We need a pre-aligner for 300 mm wafers for our inspection tools. The robot sets a wafer down, the unit finds the notch, turns it to any angle we ask for and tells the robot how far off centre the wafer lies. Under 10 s, notch within 0.1 degree, centre measured within 0.1 mm. We'll build 150 a year, at no more than €3,500 each for parts and assembly. We mill, turn and assemble in house. Outside we have sheet metal, welding, casting, moulding, printing, extrusion, grinding, plating, optics and circuit board firms.

It bolts to the tool's existing shelf: four M4 on 277.5 x 147.5 mm, with the wafer's centre 65.5 mm right of the pattern's middle, seen from the connector side. Keep the box within 320 x 180 mm, 220 mm high and 7 kg. The wafer and its supports may overhang, up to 175 mm from the wafer's centre. The hand-over height can be anywhere from 150 to 190 mm. The robot's hand needs 9 mm free under the wafer's middle 200 mm, and nothing that turned with the wafer may block it. The robot can be 1 mm off centre and 0.5 mm off in height.

Touch only the outer 3 mm of the wafer. It's a cleanroom with air flowing down, 5 to 40 °C, so nothing from the drives may drift up. To suit our cables the unit needs a male 3W3 connector for 24 V DC, 6 A at most, and a male DE-9 for RS-232; there's no compressed air. The emergency stop cuts the 24 V, and the wafer must stay put when it does. Bad software must not be able to crash moving parts into each other. People wipe the supports by hand, so allow for 20 N on any one of them. Fuses and the main electronics must be changeable from the rear with the unit bolted down.

The designer's answer:

**What the wafer and the robot ask**

A wafer weighs 128 g, so each of three supports carries 0.128 x 9.81 / 3 = 0.42 N. The wiping hand, at 20 N, sets the strength. Edge contact rules out a vacuum chuck. Three edge supports bring two problems: one may hide the notch, and one may end up in the hand's way.

**Holding a wafer by its rim and still reaching every angle**

1. *Two coaxial carriers.* A rotor with three fingers turns the wafer. A second carrier with three posts can lift it off while the empty rotor moves on. A single rotor is cheaper, but can solve neither problem. Fixed posts with a rising rotor would put spindle, belt and motor on the lift, and move the fingers up and down inside the sensor.

2. *Pads.* Each PEEK pad has a ledge sloping at 6 degrees and a 57 degree cone. The cones stand on a 300.4 pocket, so a 300 wafer lies within 0.2 / cos 60° = 0.4 of the axis. The ledge starts at radius 148.2, at most 2.0 inside the rim, and falls away from the wafer. The cone's flank reaches radius 151.4, below its rounded tip, which catches a wafer 1.4 off centre.

3. *Stroke 10.* The lowered pads pass 1.8 under the fingers. They rise 2.7 from pad top to wafer seat, 3.3 from finger underside to wafer, and 2.2 more to free it: 10.0 in all.

4. *Arms.* They are 2.8 thick 17-4PH steel. The rotor's arms run low and step up at radius 114, which leaves 10.5 between hub and wafer. The weakest section is the arm's end at the finger screw: 20 N x 34.8 mm / 2.45 mm3 = 284 MPa, against a yield of about 725.

**Seeing the edge under a 220 mm ceiling**

5. *A line sensor in a C-shaped head.* A camera above the wafer would have 69 mm at most, with the wafer at 150: too little for a telecentric lens and its working distance. A point emitter under the deck, a 60 mm lens and a 2,048-pixel CCD fit below 199.1. The CCD sees 2,048 x 0.014 = 28.7 mm of radius. The emitter's 0.15 spot blurs the shadow by 0.15 / 60 x 20 = 0.05.

6. *Gap.* It runs from z 164.6 to 177. Fingers and pads take 168.0 to 174.0, so they pass with 3.4 below and 3.0 above. An incoming wafer has 2.2 to spare over the cones.

**Turning finely, lifting safely**

7. *Rotation.* A stepper with a 2,000-line encoder drives the spindle through a 20:100 toothed belt, which gives 40,000 counts a turn, or 0.009 degree. Coupled directly it would give 0.045, nearly half the tolerance. A direct-drive ring motor would do well, but works against the cost aim. Two 6902 bearings, 35 apart between their middles, are preloaded by a wave spring.

8. *Acceleration.* With friction of 0.25 the wafer slips at 2 x 0.25 x 9.81 / 0.15 = 33 rad/s2; we use 10.

9. *Lift.* A Tr8 x 1.5 screw locks itself when the power goes. At 30% efficiency, 0.075 N m gives 2π x 0.075 x 0.3 / 0.0015 = 94 N. A ball rail beside the screw guides it. A plain bush round the spindle housing would be smaller, but would rub inside the cover's opening.

10. *Interlock.* Posts and fingers, both 6 wide, meet within 2.3 degrees. Three vanes on the spindle pulley darken a switch within about 8. While it is dark, gates behind the processor pass no upward step to the lift, and no step to the rotor unless the lift is down. A dead switch reads as dark.

**A box that opens from behind**

11. *Frame.* A 6.35 base, two 8 mm walls and a 6.35 deck are screwed into a closed frame. Milling it from solid would start from about 17 kg of aluminium; a casting needs a pattern and much the same machining. The deck carries both drives and the sensor, so they are built and tested on the bench.

12. *Cover.* It is one folded stainless sheet. Its corners are clipped so that the M4 heads of the shelf bolts stand outside it, with 0.3 to spare when they sit centrally in their holes. A bolt can sit 0.4 off and foul the cover, so the clip must grow from 12 to 13.

13. *Air.* A 50 mm fan in the rear panel draws air down past the hubs and out behind. The gaps round the hubs are 1 mm.

**How the pieces are made**

- Base, walls and deck: milled 6061, nickel plated, so that the earth screw finds a conducting face.
- Yoke, carriage, guide column, lantern and both motor plates: milled 6061, anodised. Optics housing, sensor post and head cap: milled 6061, nickel plated. The home switch's bracket is sawn bar.
- Hubs, lift sleeve, thrust bearing sleeve and bearing housing: turned 6061, drilled or milled where needed; anodised.
- Arms: laser-cut, ground to thickness, then drilled and tapped. Fingers and posts: milled 7075.
- Spindle: turned 303, its two bearing seats ground and relieved between. Bearing spacer and lift stops: turned 303.
- Pads: turned and milled. At 900 a year we do without a mould. An egg-shaped stem lets them go in one way only.
- Cover, panel and flags: laser-cut sheet; only the cover is folded and welded.
- Sensor pedestal, lens holder, aperture bar and head plate: milled and black anodised against stray light.
- Bought: motors, belt, pulleys, bearings, ball guide, lead screw, coupling, fan, switches, optics, connectors. The four circuit boards come from a board firm.

**Order of assembly**

1. Fit boards and front wall to the base.
2. Build spindle, lantern, guide and motors as groups, and fix them and the sensor's pedestal to the deck.
3. Centre the lift on the bearing housing with three 1 mm gauge pins, then tighten the yoke.
4. Lower the deck onto the base; add rear wall and cover.
5. Fit the lift carrier, then the rotor. Level the lift through three holes in the rotor hub.
6. Set the finished sensor on its dowels, calibrate, and close the rear panel.

**Check against the brief**

- Box: met, 285 x 162 over the jack posts and rear screw heads, 199.1 high.
- Bolt pattern and wafer centre: met, 4.8 holes on 277.5 x 147.5, with the axis 65.5 right of their middle. For the bolts' heads the cover's clip must still grow to 13.
- Overhang: met, 155.6.
- Mass: estimated at 6 kg; to be weighed.
- Hand-over height: met, 171.3.
- Room for the hand: met, 10.5. The index clears the fingers out of its way. Further out, the lowered lift pads leave only 5.1, so the hand's outline and side of entry must be asked of the buyer.
- Robot errors: room is there for 1.4 off centre and 1.1 in height; sliding down the cones is to be tested.
- Contact zone: met, 2.0 at most.
- Cycle: two scans of 1.63 s, a half turn of 1.12, two strokes of 0.67 and a 60 degree index of 0.65 make 6.4 s; to be timed with communication. If a pad hides the notch, another scan, two strokes and an index add 3.6 s: with communication, that case misses the 10 s. Before release the controller must therefore accelerate the rotor at 15 rad/s2 instead of 10 (the model sets neither yet): three scans of 1.42 s, a half turn of 0.92, four strokes of 0.67 and two indexes of 0.53 then make 8.9 s, which leaves 1.1 for communication and the lift's ramps, not counted here. That is still under half of what slips the wafer, but takes some of the margin, so its grip, and the time with a hidden notch, are to be tested at 15.
- Notch and centre accuracy: to be tested. The encoder sits on the motor, so belt errors escape it. At the large pulley 0.1 degree is only 0.056 of belt, so runout and tooth play must be summed before release.
- Supply: met, behind a 2 A fuse; about 20 W is expected. Both connectors are as asked.
- Power cut: the lift holds; the rotor coasting to rest is to be tested. With the lift up it may reach the posts; if its calculated run-out says so, it needs a brake.
- Interlock: to be tested, first slowly, then with a stop from full speed, and also with the switches unplugged. Stopping from 360 degrees a second within 8 - 2.3 = 5.7 takes 198 rad/s2; whether the motor can do that is to be calculated first. Firmware must still count lift steps and report a switch that stays dark.
- 20 N on a support: calculated for the arms, to be tested on the whole carrier. The arms are no handles: 31 N brings a rotor arm to 0.6 of yield. Hands must keep off moving carriers: does the tool have an interlocked enclosure? The buyer has yet to say.
- Cleanliness and temperature: to be tested.
- Rear service: met for fuse and both main boards, 58 x 90, through a 220 x 76 window. Rotation motor and bearings need sensor, carriers and cover off.
- Cost: not costed; parts and hours have to be priced against the €3,500. Stock motors, plate frame and the absence of dies serve it.

Two more limits remain. The robot can never serve the raised lift, whose pads stand 0.8 below the level of the sensor's jaw. And the shelf bolts have no room for washers.

design.py (build123d, millimetres) builds the pieces and their assembly, and ends with product, the parts list, where each made piece names the folder of its shop programs. Its other words: bodies: what moves as one, the first standing still; joins: how the copies of a body hold; joints: a tree, each at 0 in the pose drawn; after: joints that move first; flexible: thin and springy; stops: copies that meet at the end of a range; couples: gears, screws, belts and cables; order: each copy with the way it comes from, and how far; show: about six seconds of the product at work; stands: false if it is held, hung or bolted down; mounted: what a wall, door or bench holds; along: threaded on before the wire is fixed; carries: the load of its use; yearly: how many are made in a year; spec: the ratings, loads, sizes and flows of such a product; drives: what moves each axis; tools: tool points with their payload; unit: two parts of one bought reducer or screw; harnesses: wires and cables with their ends, holds and runs, cut to length. Part 1 of 4:

FILE: design.py
"""Edge-contact pre-aligner for 300 mm wafers: a rotor, a coaxial transfer lift and a through-beam edge sensor."""
import math
from functools import cache

from build123d import *


# ---------------------------------------------------------------- stock, screws and fits
PLATE = 6.35
SHEET = 1.2
FIT = 0.04  # comes off pilots and tongues
GROOVE_PLAY = 0.15  # round a plate whose two faces are cut in two set-ups
PRESS = 0.02  # comes off the holes that grip a dowel
PLASTIC_PRESS = 0.04  # goes on pressed plastic stems
FRAME_DOWEL_D, FRAME_DOWEL_L, DOWEL_DEPTH = 3, 10, 6
EDGE, RING_EDGE = 0.4, 0.3
PITCH = {2: 0.4, 2.5: 0.45, 3: 0.5, 4: 0.7, 5: 0.8, 8: 1.25}
CLEAR = {2: 2.4, 2.5: 2.9, 3: 3.4, 4: 4.5}
COUNTERBORE = {2: 4.5, 2.5: 5, 3: 6, 4: 8}
CAP_HEAD = {2: (3.8, 1.5), 2.5: (4.5, 2), 3: (5.5, 2.5), 4: (7, 3)}  # ISO 4762: head, key
BUTTON_HEAD = {3: (5.7, 2), 8: (14, 5)}  # ISO 7380: head, key
SUNK_HEAD, SMALL_SUNK_HEAD = 2.24, 1.5  # ISO 10642 and JCIS 10-70 instrument screws: head, in diameters
PAN_HEAD = {2: (4, 1.6), 3: (5.6, 2.4)}  # ISO 7045: head, height

# ---------------------------------------------------------------- frame and covers
BASE_L, BASE_W, BASE_R = 285, 155, 4
MOUNT_X, MOUNT_Y, MOUNT_D = 277.5, 147.5, 4.8
TOP_Z = 142
WALL_L, WALL_T, WALL_H = 233, 8, TOP_Z - SHEET
WALL_Y = BASE_W / 2
INNER_Y = WALL_Y - WALL_T
WING_X, WING_Z, REBATE = 128, 10, 2.1  # the wall runs on behind the cover
REAR_REBATE = REBATE + 0.8  # the cover's wings are screwed to the front wall, and have their play at the rear one
WALL_RELIEF_D, WALL_RELIEFS = 4.5, [(i * (WALL_L / 2 - 1.3), j * (INNER_Y + 1.4)) for i in (-1, 1) for j in (-1, 1)]  # in the base's corners
FRAME_SCREW_X = (-103.5, 0, 103.5)
EDGE_THREAD = 7  # depth of the threads in the plates' edges
DECK_L, DECK_Z, DECK_GROOVE = 268, 96, 1  # it lies in a groove of each wall
DECK_TOP, DECK_Y = DECK_Z + PLATE, INNER_Y + DECK_GROOVE
FRAME_SCREW_Z = (PLATE / 2, DECK_Z + PLATE / 2)
TOP_SCREW_Y = WALL_Y - WALL_T / 2
COVER_X, COVER_Y, COVER_CLIP, BEND_R = 142.5, WALL_Y - REBATE + SHEET, 12, 2
COVER_GAP = 0.6
COVER_EDGE_X, COVER_Z = WALL_L / 2 + COVER_GAP, PLATE + COVER_GAP
FOLD_R, FOLD_RELIEF, SEAM_GAP = BEND_R + SHEET, 0.8, 0.2
END_W = 2 * (COVER_Y - COVER_CLIP - FOLD_R * math.tan(math.radians(22.5)))  # the flat of each end, between its wings
COVER_SCREW_X, COVER_SCREW_Z, COVER_HOLE_D = 123.3, (18.5, 128.3), 3.8
VENTS, TALL_VENTS, VENT_PITCH, VENT_W = 17, 10, 6.2, 3.2
VENT_Z, TALL_VENT_Z, SHORT_VENT_Z = 11, 90, 65.5
PEEP_Y, PEEP_Z, PEEP_L, PEEP_W = (30, 53.5), 75.5, 6, 3.4
HATCH_L, HATCH_H, HATCH_Z, HATCH_R, HATCH_PLAY, HATCH_MARGIN = 228, 129, 71.5, 8.5, 0.25, 4  # the service panel's recess in the rear wall
HATCH_WINDOWS = [(53, 220, 76), (116, 220, 20)]  # under and over the deck: z, length, height
HATCH_SCREW_X = (-96, -32, 32, 96)
PORT_X, PORT_Z, PORT_D = 32.7, 73.3, 8
LABEL_T = 0.1
LABELS = {"Inspection label": (-90.5, 23.7, 28.5, 21.5, 0.5), "Rating label": (-34, 23.5, 78, 26, 2), "Stock label": (-37.3, 50, 38.5, 12.5, 2)}  # x, z, length, height, corner

# ---------------------------------------------------------------- connectors: DE-9 and 3W3 in an A shell, IEC 60807
SOCKET_Z, PANEL_T = 45.8, 1.2
DSUB = {"Serial": (PORT_X, 25.0, 16.9, 3), "Power": (77.8, 33.3, 25.2, 5)}  # x, jack posts apart, shell's inside width, dimples
SHELL_H, SHELL_T, SHELL_L, SHELL_R = 8.4, 0.45, 6, 2.4
FLANGE_H, FLANGE_T, FLANGE_OVER = 12.5, 1, 5.8
JACK_D, JACK_PITCH, JACK_AF, JACK_L, JACK_STUD, JACK_HOLE = 2.85, 0.635, 4.75, 5.5, 5, 3.1  # 4-40 UNC
INSERT_L, CLINCH_L, CUP_L = 5, 3.5, 3.5
SERIAL_PINS = [(2.77 * k, 1.42) for k in range(-2, 3)] + [(2.77 * (k + 0.5), -1.42) for k in range(-2, 2)]
POWER_PINS = [(6.86 * k, 0) for k in (-1, 0, 1)]
PIN_D = {"Serial": 1, "Power": 3.6}

# ---------------------------------------------------------------- carriers
AXIS_X = 65.5
ROTOR_ANGLE, LIFT_ANGLE = -33.3, -34.3
THIRDS = (0, 120, 240)
HUB_D, HUB_OPENING = 83, 85
ROTOR_TOP, ROTOR_DISC, NECK_D, NECK_Z = 160.8, 4.5, 38.5, 143
HUB_SCREW_R, HUB_SCREW_TURN, HUB_BORE_D, HUB_BORE_DEPTH = 12.5, 60, 7, 11
KEY_HOLE_D, KEY_HOLE_TURN, CENTRE_HOLE_D = 4, 30, 3
LIFT_TOP, LIFT_BORE = 145.6, 40.5
LIFT_HUB_Z = LIFT_TOP - PLATE
LEVEL_R, PULL_TURN, PUSH_TURN = 38, 64, 73.5  # levelling screws, degrees from an arm
ARM_T, ARM_W, ARM_ROOT, ARM_ROOT_R, ARM_TAPER, ARM_WAIST, TIP_W, TIP_R = 2.8, 16, 22.5, 3.5, 55, 5.2, 6, 155.6
ARM_SEAT, ARM_SCREW_R, ARM_DOWEL_R, DOWEL_D = ARM_ROOT - 0.1, (25.3, 35.3), 30.3, 2.5
ARM_EDGE, ARM_HOLE_D, ROTOR_ARM_HOLES, LIFT_ARM_HOLES = 0.3, 2.8, (46.3, 102), (46.3, 133.5)
ROTOR_ARM_Z, LIFT_ARM_Z, SCALLOP_L = ROTOR_TOP - ARM_T, LIFT_TOP - ARM_T, 1.8
TENON_W, TENON_SCREW, TENON_HOLE, POST_THREAD = 4.4, 3.7, 2.2, 4.4  # the arm's end under a finger or post, and its screw from their foot
STEP_FOOT, STEP_TOP, STEP_HEEL, STEP_FILLET = 114.3, 121.5, 122.5, 5
FINGER_TOP, FINGER_T, FINGER_BEVEL, FINGER_SEAT_R, FINGER_SEAT_Z, FINGER_RAMP = 170.3, 2.3, 0.8, 147, 170.1, 1
FINGER_H = FINGER_TOP - ROTOR_ARM_Z
POST_FOOT, POST_TOP, CROSS_HOLE_Z, CROSS_HOLE_D = 148.2, 162.3, 155.3, 5
WAFER_D, WAFER_KG = 300, 0.128  # SEMI M1
POCKET_D = WAFER_D + 0.4
PAD_CONE_R, PAD_TIP_R, PAD_SEAT, PAD_H, PAD_REACH, PAD_LIP, PAD_NOSE_R = 2.6, 1.1, 1.2, 3.9, 4.6, 1, 0.5
PAD_BACKSTOP = 0.4  # upright, at the cone's foot
PAD_R = POCKET_D / 2 + PAD_CONE_R
STEM_D, STEM_L, STEM_LEAD, STEM_NOSE_D, STEM_NOSE = 3, 2, 0.3, 2.2, 1.8  # the stem's nose points at the carrier's axis
WAFER_SEAT = PAD_SEAT - (POCKET_D - WAFER_D) / 2 * (PAD_SEAT - PAD_LIP) / (PAD_REACH - PAD_CONE_R)  # where the rim meets the ledge
WAFER_Z = FINGER_SEAT_Z + WAFER_SEAT
STROKE = 10

# ---------------------------------------------------------------- rotation drive
SPINDLE_BEARING = (15, 28, 7, 19.2)  # 6902: bore, outside, width, inner ring
HOUSING_Z, HOUSING_TOP, HOUSING_D, HOUSING_PILOT, HOUSING_BORE = 92, 134, 40, 38, 25
HOUSING_FLANGE_D, HOUSING_FLANGE_T, HOUSING_SCREW_R = 58, 5, 24.5
QUARTERS = (45, 135, 225, 315)
WAVE_SPRING, WAVES, WAVE_ROOM, WAVE_PRESS = (23, 27.6, 0.4), 3, 2, 0.2  # bore, outside, strip; 3 high when free, it gives 65 N in its room
SHOULDER_D, SPINDLE_FLANGE_D, SPINDLE_FLANGE_T, SPINDLE_PILOT, SPINDLE_PILOT_L, SPINDLE_BORE = 18.5, 33, 7, 12, 3, 5
WIDE_BORE, WIDE_BORE_L, DRILL_POINT = 8, 45, 140
NUT_D, NUT_FACE = 25, 21
NUT_PITCH, RELIEF_D, RELIEF_L, WHEEL_RELIEF_D = 1, 13.4, 2, 14.4
WAIST_Z = (HOUSING_Z + SPINDLE_BEARING[2] + RELIEF_L, HOUSING_TOP - SPINDLE_BEARING[2] - RELIEF_L)  # the spindle is relieved between its bearings
NUT_L, SEAT_D, SPINDLE_Z = 6.5, 12, 65
BELT_PITCH, BELT_TEETH, BELT_W, BELT_BACK, BELT_CORD, BELT_TOOTH, BELT_TOOTH_W = 2, 130, 6, 0.63, 0.254, 0.75, 1.1  # 2GT
BIG_TEETH, SMALL_TEETH, BELT_CENTRES, BELT_ANGLE, BELT_Z = 100, 20, 64.94, 45, 78
BIG_FACE, BIG_HUB_D, BIG_HUB_L = 9, 28, 8
SEAT_Z = BELT_Z + BIG_FACE / 2
KEY_W, KEY_L, SHAFT_KEYWAY, HUB_KEYWAY = 4, 14, 2.5, 1.8  # DIN 6885 A: square, length, depth in the shaft (P9) and in the hub (JS9)
KEY_FLOOR, KEY_Z = SEAT_D / 2 - SHAFT_KEYWAY, (SPINDLE_Z + SEAT_Z) / 2
SMALL_FACE, SMALL_HUB_D, SMALL_HUB_L = 7, 16, 7.5
MOTOR_FLAT_ANGLE = BELT_ANGLE - 90
MOTOR_X = AXIS_X + BELT_CENTRES * math.cos(math.radians(BELT_ANGLE))
MOTOR_Y = BELT_CENTRES * math.sin(math.radians(BELT_ANGLE))
MOTORS = {"Rotation": (42, 40, 31, 22), "Lift": (35, 34, 26, 20)}  # NEMA 17 and 14: square, length, screws apart, shaft
MOTOR_PILOT, MOTOR_SHAFT, MOTOR_FLAT, MOTOR_THREAD, ENCODER_D, ENCODER_L = 22, 5, 2, 4.5, 32, 12
STANDOFF_L, MOTOR_PLATE_T, TENSION = 30, 4, 2
MOTOR_Z = DECK_Z - STANDOFF_L - MOTOR_PLATE_T
MOTOR_POSTS = [(x, y) for x in (-29, -47) for y in (14, 3)]  # all at the service window, and outside the belt's loop
MOTOR_PLATE = [(21, 21), (-54, 21), (-54, -4), (-21, -21), (21, -21)]
FLAG_R, FLAG_RING, FLAG_BORE, VANE_W, VANE_SCREW_R, FLAG_HOLE, FLAG_CORNER = 40, 28, 17, 11, 25, 3.2, 0.8
KEY_ANGLE = ROTOR_ANGLE - LIFT_ANGLE - 90  # the key, and the vane over it, point at the home switch when the fingers are over the lift's posts
SWITCH_W, SWITCH_L, SWITCH_T, SWITCH_SLOT, SWITCH_THROAT = 13.4, 12, 6, 6, 6.5
SWITCH_EARS, SWITCH_EAR_T, SWITCH_HOLES, SWITCH_HOLE_BACK = 25.4, 3, 20, 9
HOME_Y, HOME_Z = -35, SEAT_Z + SHEET / 2
BRACKET_T, BRACKET_Y, BRACKET_H, BRACKET_SCREW_Y, BRACKET_THREAD = 8, (-66, -41), 28, (-61, -52), 7
BRACKET_X = AXIS_X - SWITCH_T / 2 - BRACKET_T / 2

# ---------------------------------------------------------------- lift drive
SCREW_X, SCREW_D, SCREW_LEAD, SCREW_TOP, STUB_D, STUB_Z, STUB_L = 4, 8, 1.5, 133, 4, 73, 8.5  # Tr8 x 1.5
THRUST_BEARING = (5, 16, 5, 8.5)  # 625
THRUST_COLLAR, THRUST_SINK, THRUST_FLOOR, THRUST_BORE = 24, 2, 3, 13
LANTERN_W, LANTERN_HEEL, LANTERN_H, LANTERN_BRIDGE, LANTERN_WINDOW, LANTERN_SCREW_R = 36, 11, 37, 12, 18, 15
LANTERN_Z, THRUST_TOP = DECK_Z - LANTERN_H, DECK_Z + THRUST_SINK
LIFT_PLATE_T, LIFT_PLATE_SINK, LIFT_PLATE_HOLE, LIFT_PLATE_SPIGOT, LIFT_PLATE_RECESS = 7, 3.2, 17, 1.5, 2.5
LIFT_PLATE_SCREWS = [(side * 13.5, 23.5) for side in (-1, 1)]  # behind the motor
LIFT_MOTOR_Z = LANTERN_Z - LIFT_PLATE_T
THRUST_Z = THRUST_TOP - 2 * THRUST_BEARING[2]
COUPLING_D, COUPLING_L, COUPLING_Z, COUPLING_SCREW = 16, 18, 63, 3
LEAD_NUT_D, LEAD_NUT_FLANGE, LEAD_NUT_T, LEAD_NUT_SCREW_R = 10.2, 22, 3.5, 8
YOKE_Z, YOKE_R, YOKE_W, YOKE_X = 112, 38, 62, -29
YOKE_TOP = YOKE_Z + PLATE
SLEEVE_ID, SLEEVE_FLOOR, SLEEVE_BORE, SLEEVE_PILOT, SLEEVE_PILOT_L, SLEEVE_SCREW_R, SLEEVE_VENT_D = 68, 5, 42, 50, 6, 29.5, 5
SLEEVE_SCREW_ANGLES = (45, 135, 225, 305)  # uneven, so that the lift's posts can stand only where the home flag guards them
LIP_D, LIP_H = 81, 1
CARRIAGE_X, CARRIAGE_T, CARRIAGE_W, CARRIAGE_Z, CARRIAGE_SCREW_Y = -24, 8, 30, 44, 9
RAIL_W, RAIL_H, RAIL_L, RAIL_Z, RAIL_PITCH, RAIL_HOLES = 12, 8, 85, 9, 25, 4  # size 12 miniature ball guide
BLOCK_W, BLOCK_L, BLOCK_H, BLOCK_GAP, BLOCK_HOLES, BLOCK_Z = 27, 45.4, 13, 3, 20, 61
BLOCK_BODY, BLOCK_WIPER, BLOCK_OIL_HOLE, RACE_X, RAIL_SINK = 32.4, 1.2, 2, RAIL_H - 2.5, 4.5
RAIL_X = CARRIAGE_X - BLOCK_H
RAIL_SCREW_Z = [RAIL_Z + RAIL_L / 2 + RAIL_PITCH * (k - (RAIL_HOLES - 1) / 2) for k in range(RAIL_HOLES)]
COLUMN_T, COLUMN_W, COLUMN_SHOULDER, COLUMN_SCREW_Y, COLUMN_DOWEL_Y = 10, 40, 1.5, 13, 7
COLUMN_X = RAIL_X - COLUMN_T / 2
STOP_X, STOP_Y, STOP_D, STOP_STEM, STOP_CAP = SCREW_X, 24, 12, 7, 3
LEAD_NUT_HOLE, STOP_HOLE = LEAD_NUT_D + 0.3, STOP_STEM + 1.5
CARRIAGE_TOP, CARRIAGE_THREAD, COLUMN_H, COLUMN_THREAD = YOKE_Z, 11, DECK_Z - PLATE, 11
LIFT_FLAG_Z, LIFT_FLAG_W, LIFT_FLAG_Y, LIFT_FLAG_SCREW_Y = DECK_Z + (PLATE - STROKE) / 2, 9, (-24, 14), 8
LIMIT_ZONE = 0.8  # a switch sees light only this near to its end of the stroke
LIFT_VANE_H = PLATE + SWITCH_T + STROKE - 2 * LIMIT_ZONE
LIMIT_X, LIMIT_Y = CARRIAGE_X - SHEET / 2, -19
LIFT_WINDOWS = [(-22.5, 0, 15, 38, 3.5), (LIMIT_X, LIMIT_Y, 8, 15, 3.5)]  # in the deck, for carriage and flag: x, y, length, width, corner

# ---------------------------------------------------------------- edge sensor
BEAM_X = AXIS_X - WAFER_D / 2
OPTICS_X, OPTICS_FOOT_W, OPTICS_TOP_W, OPTICS_Z, OPTICS_TOP, OPTICS_R = (-130.5, -63.5), 58, 26, TOP_Z + 0.2, 161.5, 3
POST_X, POST_W, JAW_X, JAW_Z, JAW_FILLET, JAW_CHAMFER = (-128.5, -110.3), 11.5, -65, 177, 2, 1.2
SLIT_W, SLIT_H, SLIT_LAND, BEAM_L = 1.5, 3.5, 2, 30
HEAD_X, HEAD_W, HEAD_CLIPS = (-128.5, -35.5), 76, (10, 6)
HEAD_Z, HEAD_PLATE_T, CAP_H, CAP_CHAMFER = 189.7, 2.2, 7.2, 1.2
CAP_Z = HEAD_Z + HEAD_PLATE_T
BAR_X, BAR_W, BAR_H, BAR_NOSE, APERTURE_W = (POST_X[1] + 0.2, -64.5), 7.5, 4, 1.5, 2
CHANNEL_W, CHANNEL_DEPTH, CHANNEL_R = 15, 0.9, 2.5  # in the housing's top, round the aperture bar
BAR_Z = OPTICS_TOP - CHANNEL_DEPTH
WINDOW_L, WINDOW_W, WINDOW_T = 32, 4, 1
CAP_ROOM, CAP_ROOF = (86, 57), 1.2
CAP_SCREWS = [(x, y) for x in (-112, -50) for y in (-33, 33)]
WIRE_X, WIRE_BORE = sum(POST_X) / 2, 5
POST_SCREW_X = (WIRE_X - 5.9, WIRE_X + 5.9)
POST_DOWELS, POST_DOWEL_L = [(WIRE_X + side * 3.8, side * 3.4) for side in (-1, 1)], 6  # they keep slit and CCD in the beam
LIGHT_L, LIGHT_W = BEAM_L + 3, 5  # the beam's way through housing, jaw and head plate
TONGUE_X, TONGUE_L, TONGUE_W, TONGUE_H, TONGUE_ROOM, BAR_SCREW_X = -88.5, 42, 5.5, 3, 4.3, -106.5
LENS_W, LENS_R, LENS_EDGE, LENS_Z = 8, 31, 1.5, 146.3  # focal length 60
LENS_SEAT = (BEAM_L + 0.1, LENS_W + 0.1)
LENS_RELIEF_D, LENS_RELIEFS = 3, [(i * (BEAM_L / 2 - 0.8), j * (LENS_W / 2 - 0.8)) for i in (-1, 1) for j in (-1, 1)]  # they take the cement
HOLDER_L, HOLDER_W, HOLDER_Z, HOLDER_TOP, HOLDER_SCREW_Y = 36, 25, 143, 152, 8.3
PEDESTAL_X, PEDESTAL_L, PEDESTAL_W, TUNNEL_L, TUNNEL_W = -97, 62, 44, 32, 12
OPTICS_SCREWS, OPTICS_FLOOR = [(-111, 17.5), (-83, 17.5)], 5  # sunk in the rear slope
PEDESTAL_SCREWS = [(x, y) for x in (-122, -72) for y in (-16, 16)]
PEDESTAL_DOWELS = [(PEDESTAL_X, -17), (PEDESTAL_X, 17)]
OPTICS_DOWELS = [(-120, -18), (-74, 18)]
PEDESTAL_DOWEL_HOLE = FRAME_DOWEL_D + FIT  # the dowels are fast in deck and optics housing, and slip into the pedestal
BUSH_BORE, BUSH_FLANGE, BUSH_LIP = 4.2, 6, 0.4
CCD_L, CCD_W, CCD_T, CCD_STAND, CCD_BOSS_D = 41.6, 10, 3.4, 0.4, 5.5  # 22-pin DIP, which stands off its board on the shoulders of its leads
LEAD_PITCH = 2.54
CCD_LEADS = [(LEAD_PITCH * k, 2 * LEAD_PITCH * side) for k in range(-5, 6) for side in (-1, 1)]
LAMP_PAD, LAMP_FLANGE, LAMP_CAN, LAMP_WINDOW = (5.8, 0.5), (5.4, 0.8), (4.7, 4.1), 3  # TO-18: diameter, height over the board
LAMP_LEADS = [(0, side * LEAD_PITCH / 2) for side in (-1, 1)]
CCD_FLOOR, CCD_ROOM = 0.8, 0.6  # under the glass lid; the package's height varies by 0.3
CCD_Z = HEAD_Z + CCD_FLOOR + CCD_ROOM
CCD_BOARD_Z = CCD_Z + CCD_T + CCD_STAND

# ---------------------------------------------------------------- exhaust fan on the service panel
FAN_SIDE, FAN_T, FAN_CORNER, FAN_HOLES, FAN_THROAT, FAN_STRUT = 50, 10, 4, 40, 48, 1.5
FAN_HUB, FAN_SHAFT, FAN_BLADES, FAN_GAP = 24, 3, 7, 0.6
FAN_Y, FAN_Z = WALL_Y - SHEET - FAN_T, 58  # the middle of its inlet face
GRILLE_SLOTS, GRILLE_PITCH = 9, 5

# ---------------------------------------------------------------- boards and cable ways
SPACER_L, SPACER_STUD, BOARD_R = 8, 5, 2
FLOOR_BOARDS, FLOOR_BOARD = ("Controller board", "Drive board"), (58, 90, 1.6)
BOARD_SCREWS, BOARD_NOTCHES = ([(x, y) for x in (-24.5, 24.5)] for y in (40.5, -42))  # screwed at the rear; the front slides onto keyhole spacers
KEYHOLE_NECK, KEYHOLE_HEAD, NOTCH_W = (2.4, 1.8), (5, 1), 2.6  # diameter, height
BOARDS = {  # middle x, y, underside z; length, width, thickness; screw size; holes from the middle
    "Controller board": ((-79, 15, PLATE + SPACER_L), FLOOR_BOARD, 3, BOARD_SCREWS),
    "Drive board": ((53.5, -12, PLATE + SPACER_L), FLOOR_BOARD, 3, BOARD_SCREWS),
    "Lamp board": ((BEAM_X - 8, 0, DECK_Z - SPACER_L - 1.6), (26, 36, 1.6), 3, [(8, -13), (8, 13)]),
    "CCD board": ((-83, 0, CCD_BOARD_Z), (82, 52, 1.0), 2, [(x, y) for x in (-33, 33) for y in (-21, 21)]),
}
SOCKETS = {  # board, reference, middle from the board's middle, angle
    "supply": ("Drive board", "J1", (13, 39), 0),
    "rotation motor": ("Drive board", "J2", (24.5, 1), 270),
    "lift motor": ("Drive board", "J3", (-24.5, 1), 90),
    "drive link": ("Drive board", "J4", (-6, 17), 0),
    "fan": ("Drive board", "J5", (-15.5, 40.5), 0),
    "controller link": ("Controller board", "J1", (24, 12), 90),
    "serial": ("Controller board", "J2", (24, -9), 90),
    "encoder": ("Controller board", "J3", (10, 40), 0),
    "switches": ("Controller board", "J4", (-24, 6), 90),
    "lamp switch": ("Controller board", "J5", (-24, 26), 90),
    "video": ("Controller board", "J6", (-10, 38.5), 0),
    "lamp": ("Lamp board", "J1", (-7, 0), 90),
    "ccd": ("CCD board", "J1", (WIRE_X - BOARDS["CCD board"][0][0], 0), 90),
}
LINK = ["+5V", "GND", "STEP_R", "DIR_R", "STEP_L", "DIR_L", "ENABLE", "UART", "FAULT_R", "FAULT_L", "READY", "TACHO"]
PHASES = ["B2", "B1", "A1", "A2"]
SWITCHES = ["HOME", "LIFT_UP", "LIFT_DOWN"]
PINOUT = {
    "supply": ["+24V_IN", "GND"], "drive link": LINK, "controller link": LINK, "serial": ["RXD", "TXD", "GND"], "fan": ["GND", "+24V_FAN", "TACHO"],
    "rotation motor": [f"R_{phase}" for phase in PHASES], "lift motor": [f"L_{phase}" for phase in PHASES],
    "encoder": ["GND", "ENC_Z", "ENC_A", "+5V", "ENC_B"], "switches": [net for switch in SWITCHES for net in ("+5V", switch, "GND")],
    **dict.fromkeys(("lamp switch", "lamp"), ["+5V", "LAMP"]), **dict.fromkeys(("video", "ccd"), ["+5V", "CCD_CLK", "CCD_ROG", "GND", "VIDEO", "GND"]),
}
LAMP_HOLE, WIRE_HOLE = 8, 12
CABLE_WINDOWS = [(-25, -50, 24, 14, 7)]  # x, y, length, width, corner
TIE_L, TIE_W, TIE_H, TIE_FLOOR, TIE_OFF, TIE_BRIDGE = 17, 8, 5, 2, 4.5, 8
BASE_TIES = [(-42, -56, 0), (-4, -56, 0), (-35, 46, 0), (40, 46, 0)]  # x, y, angle
DECK_TIES = [(-62, -52, 0), (10, -52, 0), (-104, 30, 90)]
EARTH_X, EARTH_Y, EARTH_WASHER = 110, -60, (3.2, 6, 0.4)  # DIN 6798, pressed flat: bore, outside, thickness

UP, DOWN, RIGHT, LEFT, BACK, FRONT = (0, 0, 1), (0, 0, -1), (1, 0, 0), (-1, 0, 0), (0, 1, 0), (0, -1, 0)
STANDS, HANGS = (Align.CENTER, Align.CENTER, Align.MIN), (Align.CENTER, Align.CENTER, Align.MAX)


# ================================================================ shared features
def at(x, y, z, way=UP):
    """A place whose z axis points the given way."""
    return Location(Plane((x, y, z), x_dir=BACK if way[0] else RIGHT, z_dir=way))


def on(points, z, way=UP):
    return [at(x, y, z, way) for x, y in points]


def ring(radius, angles, turn=0, x=0):
    return [(x + radius * math.cos(math.radians(a + turn)), radius * math.sin(math.radians(a + turn))) for a in angles]


def square(side, x=0, y=0):
    return [(x + i * side / 2, y + j * side / 2) for i in (-1, 1) for j in (-1, 1)]


def board_holes(name, points=None):
    (x, y, _), _, _, holes = BOARDS[name]
    return [(x + u, y + v) for u, v in points or holes]


def drill(places, d, depth):
    with Locations(*places):
        Cylinder(d / 2, depth, align=HANGS, mode=Mode.SUBTRACT)


def tap(places, d, depth):
    """Blind threads; the tap drill goes three pitches deeper."""
    drill(places, d, depth)
    drill(places, d - PITCH[d], depth + 3 * PITCH[d])


def fit_bore(place, d, depth):
    """An H7 bore with its lead-in."""
    drill([place], d, depth)
    with Locations(place):
        Cone(d / 2, d / 2 + EDGE, EDGE, align=HANGS, mode=Mode.SUBTRACT)


def counterbore(places, d, sink, depth):
    drill(places, COUNTERBORE[d], sink)
    drill(places, CLEAR[d], depth)


def countersink(places, d, depth, head=SUNK_HEAD, hole=None):
    drill(places, hole or CLEAR[d], depth)
    with Locations(*places):
        Cone(d / 2, head * d / 2, (head - 1) * d / 2, align=HANGS, mode=Mode.SUBTRACT)


def outline(points, plane=Plane.XY, radius=0):
    with BuildSketch(plane) as sketch:
        with BuildLine():
            Polyline(*points, close=True)
        make_face()
        if radius:
            fillet(sketch.vertices(), radius)
    return sketch.sketch


def pad(x, y, z, length, width, radius):
    """A level rectangle with round corners."""
    with BuildSketch(Plane.XY.offset(z)) as sketch:
        with Locations((x, y)):
            if 2 * radius == width:
                SlotOverall(length, width)
            else:
                RectangleRounded(length, width, radius)
    return sketch.sketch


def hexagon(flats, z=0):
    with BuildSketch(Plane.XY.offset(z)) as sketch:
        RegularPolygon(flats / 2, 6, major_radius=False)
    return sketch.sketch


def turned(*steps):
    """The half section of a round piece, from (diameter, z) pairs."""
    return outline([(d / 2, z) for d, z in steps], Plane.XZ)


def rims(part, *which):
    """The circular edges about the z axis at the given (diameter, z)."""
    return [e for e in part.edges().filter_by(GeomType.CIRCLE)
            if any(abs(2 * e.radius - d) < 1e-3 and (e.arc_center - Vector(0, 0, z)).length < 1e-3 for d, z in which)]


def corner(sketch, x, y):
    return sketch.vertices().sort_by_distance((x, y, 0))[0]


def d_shape(plane, width, grow=0):
    """The outline of a D-sub shell, with sides at 10 degrees."""
    height, radius = SHELL_H + 2 * grow, SHELL_R + grow
    top = width / 2 + grow - radius + radius / math.tan(math.radians(40))
    foot = top - height * math.tan(math.radians(10))
    return outline([(-foot, -height / 2), (foot, -height / 2), (top, height / 2), (-top, height / 2)], plane, radius)


# ================================================================ frame
BASE_THREADS, DECK_THREADS = ([at(x, side * y, PLATE / 2, (0, side, 0)) for x in FRAME_SCREW_X for side in (-1, 1)] for y in (INNER_Y, DECK_Y))
WALL_THREADS = [at(x, WALL_T / 2, WALL_H) for x in FRAME_SCREW_X]
COLUMN_SCREWS = [(COLUMN_X, -COLUMN_SCREW_Y), (COLUMN_X, COLUMN_SCREW_Y)]
COLUMN_DOWELS = [(COLUMN_X, -COLUMN_DOWEL_Y), (COLUMN_X, COLUMN_DOWEL_Y)]
MOTOR_STANDOFFS = [(MOTOR_X + x, MOTOR_Y + y) for x, y in MOTOR_POSTS]
BRACKET_SCREWS = [(BRACKET_X, y) for y in BRACKET_SCREW_Y]
LIMIT_SCREWS = [(LIMIT_X + side * SWITCH_HOLES / 2, LIMIT_Y - SWITCH_HOLE_BACK) for side in (-1, 1)]
YOKE_SCREWS = [(CARRIAGE_X + CARRIAGE_T / 2, side * CARRIAGE_SCREW_Y) for side in (-1, 1)]
POST_SCREWS = [(x, 0) for x in POST_SCREW_X]
FLOOR_BOARD_HOLES, FLOOR_BOARD_NOTCHES = ([hole for name in FLOOR_BOARDS for hole in board_holes(name, points)] for points in (BOARD_SCREWS, BOARD_NOTCHES))
HATCH_SCREWS = [(x, k * (HATCH_H / 2 - HATCH_MARGIN)) for x in HATCH_SCREW_X for k in (-1, 1)]  # from the panel's middle


def base_plan():
    with BuildSketch() as plan:
        RectangleRounded(BASE_L, BASE_W, BASE_R)
        with GridLocations(0, BASE_W, 1, 2):
            Rectangle(WALL_L + 0.2, 2 * WALL_T, mode=Mode.SUBTRACT)
    return plan.sketch


def make_base_plate():
    with BuildPart() as part:
        extrude(base_plan(), PLATE)
        drill(on(WALL_RELIEFS, PLATE), WALL_RELIEF_D, PLATE)
        with GridLocations(MOUNT_X, MOUNT_Y, 2, 2):
            Hole(MOUNT_D / 2)
        chamfer([e for e in part.edges().group_by(Axis.Z)[-1].filter_by(GeomType.CIRCLE) if abs(2 * e.radius - MOUNT_D) < 1e-3], EDGE)
        tap(BASE_THREADS, 2.5, EDGE_THREAD)
        countersink(on(COLUMN_SCREWS, 0, DOWN), 4, PLATE)
        drill(on(FLOOR_BOARD_HOLES + FLOOR_BOARD_NOTCHES + [tie[:2] for tie in BASE_TIES] + [(EARTH_X, EARTH_Y)], PLATE), 3, PLATE)  # M3
    return part.part


def plain_wall(rebate):
    """What both walls share. The outer face lies at y = 0."""
    with BuildPart() as part:
        with BuildSketch(Plane.XZ) as face:
            Rectangle(WALL_L, WALL_H, align=(Align.CENTER, Align.MIN))
            with Locations((0, WING_Z)):
                Rectangle(2 * WING_X, WALL_H - WING_Z, align=(Align.CENTER, Align.MIN))
            fillet([corner(face, side * WALL_L / 2, WING_Z) for side in (-1, 1)], 3.5)
        extrude(amount=-WALL_T)
        with GridLocations(WALL_L + 20, 0, 2, 1):
            Box(20, 2 * rebate, WALL_H, align=STANDS, mode=Mode.SUBTRACT)
        with Locations((0, WALL_T, DECK_Z)):
            Box(2 * WING_X, 2 * DECK_GROOVE, PLATE + GROOVE_PLAY, align=STANDS, mode=Mode.SUBTRACT)
        counterbore([at(x, 0, z, FRONT) for x in FRAME_SCREW_X for z in FRAME_SCREW_Z], 2.5, 2.5, WALL_T)
        tap(WALL_THREADS, 3, EDGE_THREAD)
    return part.part


def make_rear_wall():
    """Belt, fuse, both floor boards, lift motor and coupling are changed, and guide and lead screw greased, through its windows"""
    with BuildPart() as part:
        add(plain_wall(REAR_REBATE))
        with BuildSketch(at(0, 0, HATCH_Z, FRONT)):
            RectangleRounded(HATCH_L, HATCH_H, HATCH_R)
        extrude(amount=-SHEET, mode=Mode.SUBTRACT)
        with BuildSketch(Plane.XZ):
            for z, length, height in HATCH_WINDOWS:
                with Locations((0, z)):
                    RectangleRounded(length, height, HATCH_R)
        extrude(amount=-WALL_T, mode=Mode.SUBTRACT)
        drill([at(x, 0, HATCH_Z + z, FRONT) for x, z in HATCH_SCREWS], 3, WALL_T)  # M3
    return part.part


def make_front_wall():
    with BuildPart() as part:
        add(plain_wall(REBATE))
        drill([at(side * COVER_SCREW_X, 0, z, FRONT) for side in (-1, 1) for z in COVER_SCREW_Z], 3, WALL_T)  # M3
        drill([at(PORT_X, 0, PORT_Z, FRONT)], PORT_D, WALL_T)  # M8 vacuum port
        for x, posts, width, _ in DSUB.values():
            extrude(d_shape(Plane(at(x, 0, SOCKET_Z, FRONT)), width, SHELL_T + 0.4), WALL_T, dir=BACK, mode=Mode.SUBTRACT)
            drill([at(x + side * posts / 2, 0, SOCKET_Z, FRONT) for side in (-1, 1)], JACK_HOLE, WALL_T)
            with BuildSketch(at(x, PANEL_T, SOCKET_Z, BACK)):  # pocket for the connector's flange
                RectangleRounded(posts + FLANGE_OVER + 4, FLANGE_H + 4, 3.5)
            extrude(amount=WALL_T, mode=Mode.SUBTRACT)
    return part.part


def make_deck():
    """Carries both drives and the sensor"""
    with BuildPart() as part:
        Box(DECK_L, 2 * DECK_Y, PLATE, align=STANDS)
        fillet(part.edges().filter_by(Axis.Z), 3)
        tap(DECK_THREADS, 2.5, EDGE_THREAD)
        # rotation drive
        fit_bore(at(AXIS_X, 0, PLATE), HOUSING_PILOT, PLATE)
        drill(on(ring(HOUSING_SCREW_R, QUARTERS, x=AXIS_X), PLATE), 3, PLATE)  # M3
        drill(on(MOTOR_STANDOFFS, PLATE), 4, PLATE)  # M4
        drill(on(BRACKET_SCREWS, PLATE), CLEAR[3], PLATE)
        # lift drive
        fit_bore(at(SCREW_X, 0, 0, DOWN), THRUST_COLLAR, THRUST_SINK)
        drill([at(SCREW_X, 0, PLATE)], THRUST_BORE, PLATE)
        drill(on(ring(LANTERN_SCREW_R, QUARTERS, 45, SCREW_X) + LIMIT_SCREWS, PLATE), CLEAR[3], PLATE)
        drill(on(COLUMN_SCREWS, PLATE), CLEAR[4], PLATE)
        drill(on(COLUMN_DOWELS, PLATE), FRAME_DOWEL_D - PRESS, PLATE)
        drill([at(STOP_X, STOP_Y, PLATE)], 4, PLATE)  # M4
        # sensor
        drill(on(PEDESTAL_SCREWS, PLATE), CLEAR[4], PLATE)
        drill(on(PEDESTAL_DOWELS, PLATE), FRAME_DOWEL_D - PRESS, PLATE)
        drill([at(BEAM_X, 0, PLATE)], LAMP_HOLE, PLATE)
        drill([at(WIRE_X, 0, PLATE)], WIRE_HOLE, PLATE)
        # lamp and cable ways
        drill(on(board_holes("Lamp board") + [tie[:2] for tie in DECK_TIES], PLATE), 3, PLATE)  # M3
        for x, y, *window in LIFT_WINDOWS + CABLE_WINDOWS:
            extrude(pad(x, y, 0, *window), PLATE, mode=Mode.SUBTRACT)
    return part.part


# ================================================================ covers
def cover_plan(inset=0):
    x, y, clip = COVER_X - inset, COVER_Y - inset, COVER_CLIP - inset * (2 - math.sqrt(2))
    half = [(x - clip, -y), (x, clip - y), (x, y - clip), (x - clip, y)]
    return outline(half + [(-u, -v) for u, v in half], radius=FOLD_R - inset)


TOP_SCREWS = [(x, side * TOP_SCREW_Y) for side in (-1, 1) for x in FRAME_SCREW_X]
END_SCREWS = [at(end * COVER_SCREW_X, -COVER_Y, z, FRONT) for end in (-1, 1) for z in COVER_SCREW_Z]
VENT_SLOTS = [(VENT_PITCH * (k - (VENTS - 1) / 2), TALL_VENT_Z if k < TALL_VENTS else SHORT_VENT_Z) for k in range(VENTS)]  # y, top


def make_cover():
    """One sheet: the ends fold down from the top, and their wings fold round the corners. The four seams under the top are TIG welded and dressed."""
    with BuildPart() as part:
        extrude(cover_plan(), TOP_Z, dir=UP)
        extrude(cover_plan(SHEET), WALL_H, dir=UP, mode=Mode.SUBTRACT)
        split(bisect_by=Plane.XY.offset(COVER_Z))
        Box(2 * COVER_EDGE_X, BASE_W, WALL_H, align=STANDS, mode=Mode.SUBTRACT)
        with Locations((0, 0, WALL_H - SEAM_GAP)):
            Box(2 * COVER_X, BASE_W, SEAM_GAP, align=STANDS, mode=Mode.SUBTRACT)  # the root gap of the seams
        with Locations(*[Rot(Z=angle) * at(COVER_X - FOLD_R, 0, TOP_Z - FOLD_R, FRONT) for angle in (0, 180)]):  # the axes of the two folds
            quadrant = (Align.MIN, Align.MIN, Align.CENTER)
            Box(FOLD_R, FOLD_R, END_W, align=quadrant, mode=Mode.SUBTRACT)
            with Locations((0, BEND_R)):
                Box(FOLD_R, SHEET, BASE_W, align=quadrant, mode=Mode.SUBTRACT)
            Cylinder(FOLD_R, END_W - 2 * FOLD_RELIEF, 90, align=quadrant)
            Cylinder(BEND_R, END_W, 90, align=quadrant, mode=Mode.SUBTRACT)
        with BuildSketch(Plane.YZ):  # a relief at each end of a fold
            with Locations(*[(side * (END_W - FOLD_RELIEF) / 2, TOP_Z - FOLD_R) for side in (-1, 1)]):
                SlotOverall(2 * FOLD_RELIEF, FOLD_RELIEF, rotation=90)
        extrude(amount=COVER_X, both=True, mode=Mode.SUBTRACT)
        drill([at(AXIS_X, 0, TOP_Z)], HUB_OPENING, SHEET)
        drill(on(TOP_SCREWS, TOP_Z) + END_SCREWS, COVER_HOLE_D, SHEET)
        extrude(pad(PEDESTAL_X, 0, WALL_H, PEDESTAL_L + 1, PEDESTAL_W + 1, 3.5), SHEET, mode=Mode.SUBTRACT)
        with BuildSketch(Plane.YZ.offset(COVER_X)):
            for y, top in VENT_SLOTS:
                with Locations((y, (VENT_Z + top) / 2)):
                    SlotOverall(top - VENT_Z, VENT_W, rotation=90)
            with Locations(*[(y, PEEP_Z) for y in PEEP_Y]):
                SlotOverall(PEEP_L, PEEP_W)
        extrude(amount=-SHEET, mode=Mode.SUBTRACT)
    return part.part


def make_service_panel():
    """Carries the fan, and lies flush in the rear wall, round the heads of the deck's screws"""
    with BuildPart() as part:
        extrude(pad(0, 0, 0, HATCH_L - 2 * HATCH_PLAY, HATCH_H - 2 * HATCH_PLAY, HATCH_R - HATCH_PLAY), SHEET)
        drill(on(HATCH_SCREWS + square(FAN_HOLES, 0, FAN_Z - HATCH_Z), SHEET), CLEAR[3], SHEET)
        drill([at(x, FRAME_SCREW_Z[1] - HATCH_Z, SHEET) for x in FRAME_SCREW_X], COUNTERBORE[2.5] + 2 * HATCH_PLAY, SHEET)
        with BuildSketch():
            for k in range(GRILLE_SLOTS):
                x = GRILLE_PITCH * (k - (GRILLE_SLOTS - 1) / 2)
                with Locations((x, FAN_Z - HATCH_Z)):
                    SlotOverall(math.floor(math.sqrt(FAN_THROAT ** 2 - 4 * x ** 2)), VENT_W, rotation=90)
        extrude(amount=SHEET, mode=Mode.SUBTRACT)
    return part.part


def make_label(name):
    with BuildPart() as part:
        extrude(pad(0, 0, 0, *LABELS[name][2:]), LABEL_T)
    return part.part


# ================================================================ carriers
def arm_screws(turn=0, x=0):
    return [point for r in ARM_SCREW_R for point in ring(r, THIRDS, turn, x)]


def arm_seats(top, under):
    """Three pockets in a hub, each with a dowel between two screws from below."""
    with BuildSketch(Plane.XY.offset(top)) as pockets:
        with PolarLocations(ARM_SEAT, 3):
            RectangleRounded(HUB_D / 2, ARM_W, ARM_ROOT_R, align=(Align.MIN, Align.CENTER))
    extrude(pockets.sketch, -ARM_T, mode=Mode.SUBTRACT)
    drill(on(ring(ARM_DOWEL_R, THIRDS), top), DOWEL_D - PRESS, top - under)
    countersink(on(arm_screws(), under, DOWN), 2, top - under)


def make_rotor_hub():
    top = ROTOR_TOP - NECK_Z
    under = top - ROTOR_DISC
    with BuildPart() as part:
        revolve(turned((SPINDLE_PILOT, 0), (NECK_D, 0), (NECK_D, under), (HUB_D, under), (HUB_D, top), (CENTRE_HOLE_D, top),
                       (CENTRE_HOLE_D, SPINDLE_PILOT_L + 1), (SPINDLE_PILOT, SPINDLE_PILOT_L + 1)), Axis.Z)
        chamfer(rims(part, (HUB_D, top), (HUB_D, under), (NECK_D, 0), (SPINDLE_PILOT, 0)), EDGE)
        arm_seats(top, under)
        screws = on(ring(HUB_SCREW_R, THIRDS, HUB_SCREW_TURN), top)
        drill(screws, HUB_BORE_D, HUB_BORE_DEPTH)
        drill(screws, CLEAR[3], top)
        drill(on(ring(LEVEL_R, THIRDS, KEY_HOLE_TURN), top), KEY_HOLE_D, ROTOR_DISC)  # a key reaches the levelling screws through these
    return part.part


def make_lift_hub():
    with BuildPart() as part:
        revolve(turned((LIFT_BORE, 0), (LIP_D - FIT, 0), (LIP_D - FIT, LIP_H + 0.2), (HUB_D, LIP_H + 0.2), (HUB_D, PLATE), (LIFT_BORE, PLATE)), Axis.Z)
        chamfer(rims(part, (HUB_D, PLATE), (LIFT_BORE, PLATE), (LIFT_BORE, 0)), EDGE)
        arm_seats(PLATE, 0)
        counterbore(on(ring(LEVEL_R, THIRDS, PULL_TURN), PLATE), 2.5, 3.2, PLATE)
        drill(on(ring(LEVEL_R, THIRDS, PUSH_TURN), PLATE), 3, PLATE)  # M3
    return part.part


def arm_plan(foot, heel):
    """An arm seen from above: parallel root, taper, and a scallop in to the tenon, which runs from the foot of a finger or post to a wall short of its heel."""
    half, tenon, end = ARM_W / 2 - FIT, TENON_W / 2 - FIT, heel - TIP_W / 2
    with BuildSketch() as plan:
        with BuildLine():
            flank = Polyline((ARM_ROOT, 0), (ARM_ROOT, half), (ARM_TAPER, half), (foot - SCALLOP_L, ARM_WAIST / 2))
            TangentArc((foot, tenon), flank @ 1, tangent=LEFT)
            Line((foot, tenon), (end, tenon))
            CenterArc((end, 0), tenon, 0, 90)
            mirror(about=Plane.XZ)
        make_face()
        fillet([corner(plan, ARM_ROOT, side * half) for side in (-1, 1)], ARM_ROOT_R)
    return plan.sketch


def blade(foot, heel, tooling_holes):
    """x is the radius from the carrier's axis; z = 0 is the underside. It bends 0.04 under its third of a wafer."""
    with BuildPart() as part:
        extrude(arm_plan(foot, heel), ARM_T, dir=UP)
        chamfer(part.edges().group_by(Axis.Z)[-1], ARM_EDGE)
        drill([at(ARM_DOWEL_R, 0, ARM_T)], DOWEL_D, ARM_T)
        drill([at(r, 0, ARM_T) for r in ARM_SCREW_R], 2, ARM_T)  # M2
        drill([at(r, 0, ARM_T) for r in tooling_holes], ARM_HOLE_D, ARM_T)
        countersink([at(foot + TENON_SCREW, 0, 0, DOWN)], 2, ARM_T, SMALL_SUNK_HEAD, TENON_HOLE)
    return part.part


@cache
def make_rotor_arm():
    return blade(STEP_FOOT, STEP_HEEL, ROTOR_ARM_HOLES)


@cache
def make_lift_arm():
    return blade(POST_FOOT, TIP_R, LIFT_ARM_HOLES)


def mortise(foot, heel):
    """Takes the arm's tenon under a finger or post"""
    return pad(foot, 0, 0, 2 * (heel - foot) - TIP_W + TENON_W, TENON_W, TENON_W / 2)


def stem_plan(x, z, oversize=0):
    """Egg-shaped, so that a pad goes in only with its ledge toward the wafer"""
    leaves = math.degrees(math.acos((STEM_NOSE_D - STEM_D) / 2 / STEM_NOSE))
    with BuildSketch(Plane.XY.offset(z)) as plan:
        with BuildLine():
            back = CenterArc((x, 0), (STEM_D + oversize) / 2, -leaves, 2 * leaves)
            nose = CenterArc((x - STEM_NOSE, 0), (STEM_NOSE_D + oversize) / 2, leaves, 360 - 2 * leaves)
            Line(back @ 1, nose @ 0)
            Line(nose @ 1, back @ 0)
        make_face()
    return plan.sketch


def finger_side():
    under, seat = FINGER_H - FINGER_T, FINGER_SEAT_Z - ROTOR_ARM_Z
    with BuildSketch(Plane.XZ) as side:
        Polygon((STEP_FOOT, 0), (STEP_HEEL, 0), (STEP_HEEL, under), (TIP_R, under), (TIP_R, seat), (FINGER_SEAT_R, seat), (FINGER_SEAT_R - FINGER_RAMP, FINGER_H),
                (STEP_TOP, FINGER_H), (STEP_FOOT, ARM_T + EDGE), align=None)
        fillet(corner(side, STEP_HEEL, under), STEP_FILLET)
    return side.sketch

@cache
def make_rotor_finger():
    """Carries a pad through the sensor's gap. Its origin is the arm's."""
    with BuildPart() as part:
        extrude(finger_side(), TIP_W / 2, both=True)
        throat = part.edges().filter_by(Plane.XZ).filter_by_position(Axis.X, STEP_HEEL - EDGE, PAD_R).filter_by_position(Axis.Z, 0, FINGER_H - FINGER_T / 2)
        chamfer(throat, FINGER_BEVEL)
        extrude(mortise(STEP_FOOT, STEP_HEEL), ARM_T, mode=Mode.SUBTRACT)
        drill([at(STEP_FOOT + TENON_SCREW, 0, FINGER_H)], 2, FINGER_H)  # M2
        extrude(stem_plan(PAD_R, FINGER_H), FINGER_T, dir=DOWN, mode=Mode.SUBTRACT)
    return part.part


@cache
def make_lift_post():
    """Its origin is the arm's."""
    top, cross = POST_TOP - LIFT_ARM_Z, CROSS_HOLE_Z - LIFT_ARM_Z
    with BuildPart() as part:
        with Locations((POST_FOOT, 0)):
            Box(TIP_R - POST_FOOT, TIP_W, top, align=(Align.MIN, Align.CENTER, Align.MIN))
        chamfer(part.edges().filter_by(Axis.Z), ARM_EDGE)
        extrude(mortise(POST_FOOT, TIP_R), ARM_T, mode=Mode.SUBTRACT)
        drill([at(POST_FOOT + TENON_SCREW, 0, ARM_T, DOWN)], 2, POST_THREAD)  # M2
        drill([at(POST_FOOT + TENON_SCREW, 0, top)], 2 - PITCH[2], top)  # with the screw out, a pin of 1.5 pushes a worn pad out from below
        drill([at((POST_FOOT + TIP_R) / 2, -TIP_W / 2, cross, FRONT)], CROSS_HOLE_D, TIP_W)
        extrude(stem_plan(PAD_R, top), STEM_L + RING_EDGE, dir=DOWN, mode=Mode.SUBTRACT)
    return part.part


@cache
def make_wafer_pad():
    """The 57 degree cone leads a 300 mm wafer (SEMI M1) down onto the 6 degree ledge, which touches only its rim; an upright backstop meets the rim's apex.
    From 1.3 off centre, one cone pushes the wafer across the other two ledges at a friction of up to 0.33. It then lies within 0.4 of the axis, and the scan measures where."""
    with BuildPart() as part:
        revolve(turned((0, 0), (2 * PAD_REACH, 0), (2 * PAD_REACH, PAD_LIP), (2 * PAD_CONE_R, PAD_SEAT),
                       (2 * PAD_CONE_R, PAD_SEAT + PAD_BACKSTOP), (2 * PAD_TIP_R, PAD_H), (0, PAD_H)), Axis.Z)
        fillet(rims(part, (2 * PAD_TIP_R, PAD_H)), 0.8)
        fillet(rims(part, (2 * PAD_REACH, PAD_LIP)), PAD_NOSE_R)
        extrude(stem_plan(0, 0, PLASTIC_PRESS), STEM_L - STEM_LEAD, dir=DOWN)
        extrude(stem_plan(0, 0, -2 * FIT), STEM_L, dir=DOWN)  # the lead-in
        with Locations((TIP_R - PAD_R, 0, 0)):
            Box(2 * PAD_REACH, TIP_W, 3 * PAD_H, align=(Align.MAX, Align.CENTER, Align.CENTER), mode=Mode.INTERSECT)
    return part.part


# ================================================================ rotation drive
def make_bearing_housing():
    """z = 0 is the flange's face on the deck. The lower outer ring slides in its seat, under the wave spring; the barrel, h7, is the datum from which the lift is centred."""
    _, seat, width, _ = SPINDLE_BEARING
    low, high, pilot = HOUSING_Z - DECK_TOP, HOUSING_TOP - DECK_TOP, HOUSING_PILOT - FIT
    with BuildPart() as part:
        revolve(turned((seat, low), (pilot, low), (pilot, 0), (HOUSING_FLANGE_D, 0), (HOUSING_FLANGE_D, HOUSING_FLANGE_T), (HOUSING_D, HOUSING_FLANGE_T),
                       (HOUSING_D, high), (seat, high), (seat, high - width), (HOUSING_BORE, high - width),
                       (HOUSING_BORE, low + width + WAVE_ROOM), (seat, low + width + WAVE_ROOM)), Axis.Z)
        chamfer(rims(part, (seat, low), (pilot, low), (seat, high), (HOUSING_D, high), (HOUSING_FLANGE_D, HOUSING_FLANGE_T)), EDGE)
        drill(on(ring(HOUSING_SCREW_R, QUARTERS), HOUSING_FLANGE_T), CLEAR[3], HOUSING_FLANGE_T)
    return part.part


def key_plan(z, undersize=0):
    """On the floor of the spindle's keyway, which looks along x."""
    with BuildSketch(at(KEY_FLOOR, 0, z, RIGHT)) as plan:
        SlotOverall(KEY_L, KEY_W - undersize, rotation=90)
    return plan.sketch


def make_spindle():
    """z = 0 is the face that carries the rotor hub. The two bearing seats are ground to js5; below them: M15 x 1, pulley seat with its keyway."""
    journal = SPINDLE_BEARING[0]
    shoulder, thread, seat, end = (z - NECK_Z for z in (HOUSING_TOP, HOUSING_Z - RELIEF_L / 2, SEAT_Z, SPINDLE_Z))
    waist_low, waist_high = (z - NECK_Z for z in WAIST_Z)
    pilot, seat_d = SPINDLE_PILOT - FIT / 2, SEAT_D - FIT / 2
    step, cone = SPINDLE_PILOT_L - WIDE_BORE_L, (WIDE_BORE - SPINDLE_BORE) / 2 / math.tan(math.radians(DRILL_POINT / 2))
    with BuildPart() as part:
        revolve(turned((SPINDLE_BORE, end), (seat_d, end), (seat_d, seat), (journal, seat), (journal, thread), (RELIEF_D, thread), (RELIEF_D, thread + RELIEF_L),
                       (journal, thread + RELIEF_L), (journal, waist_low), (WHEEL_RELIEF_D, waist_low), (WHEEL_RELIEF_D, waist_high), (journal, waist_high),
                       (journal, shoulder - RELIEF_L), (WHEEL_RELIEF_D, shoulder - RELIEF_L), (WHEEL_RELIEF_D, shoulder),
                       (SHOULDER_D, shoulder), (SHOULDER_D, -SPINDLE_FLANGE_T), (SPINDLE_FLANGE_D, -SPINDLE_FLANGE_T),
                       (SPINDLE_FLANGE_D, 0), (pilot, 0), (pilot, SPINDLE_PILOT_L), (WIDE_BORE, SPINDLE_PILOT_L), (WIDE_BORE, step), (SPINDLE_BORE, step - cone)), Axis.Z)
        chamfer(rims(part, (seat_d, end), (pilot, SPINDLE_PILOT_L), (SPINDLE_FLANGE_D, 0), (SPINDLE_FLANGE_D, -SPINDLE_FLANGE_T)), EDGE)
        chamfer(rims(part, (journal, seat)), 0.7)
        extrude(key_plan(KEY_Z - NECK_Z, PRESS), SHAFT_KEYWAY, mode=Mode.SUBTRACT)
        drill(on(ring(HUB_SCREW_R, THIRDS, ROTOR_ANGLE + HUB_SCREW_TURN - KEY_ANGLE), 0), 3, SPINDLE_FLANGE_T)  # M3
    return part.part


def make_ring(bore, outside, length):
    with BuildPart() as part:
        Cylinder(outside / 2, length, align=STANDS)
        Hole(bore / 2)
    return part.part


def make_bearing_spacer():
    return make_ring(SPINDLE_BEARING[0] + 0.2, SHOULDER_D, HOUSING_TOP - HOUSING_Z - 2 * SPINDLE_BEARING[2])


VANE_SCREWS = ring(VANE_SCREW_R, THIRDS)


def make_home_flag():
    """A vane for each finger, 8 degrees to either side of a lift post. The encoder's index tells the three apart.
    A screw on each vane's middle line holds it to the keyed pulley, so the vanes lie alike whichever way round, and whichever face up, it is fitted."""
    with BuildPart() as part:
        with BuildSketch() as blank:
            Circle(FLAG_RING / 2)
            with PolarLocations(0, 3):
                Rectangle(2 * FLAG_R, VANE_W, align=(Align.MIN, Align.CENTER))
            Circle(FLAG_R, mode=Mode.INTERSECT)
            fillet(blank.vertices(), FLAG_CORNER)
        extrude(amount=SHEET)
        Hole(FLAG_BORE / 2)
        drill(on(VANE_SCREWS, SHEET), FLAG_HOLE, SHEET)
    return part.part
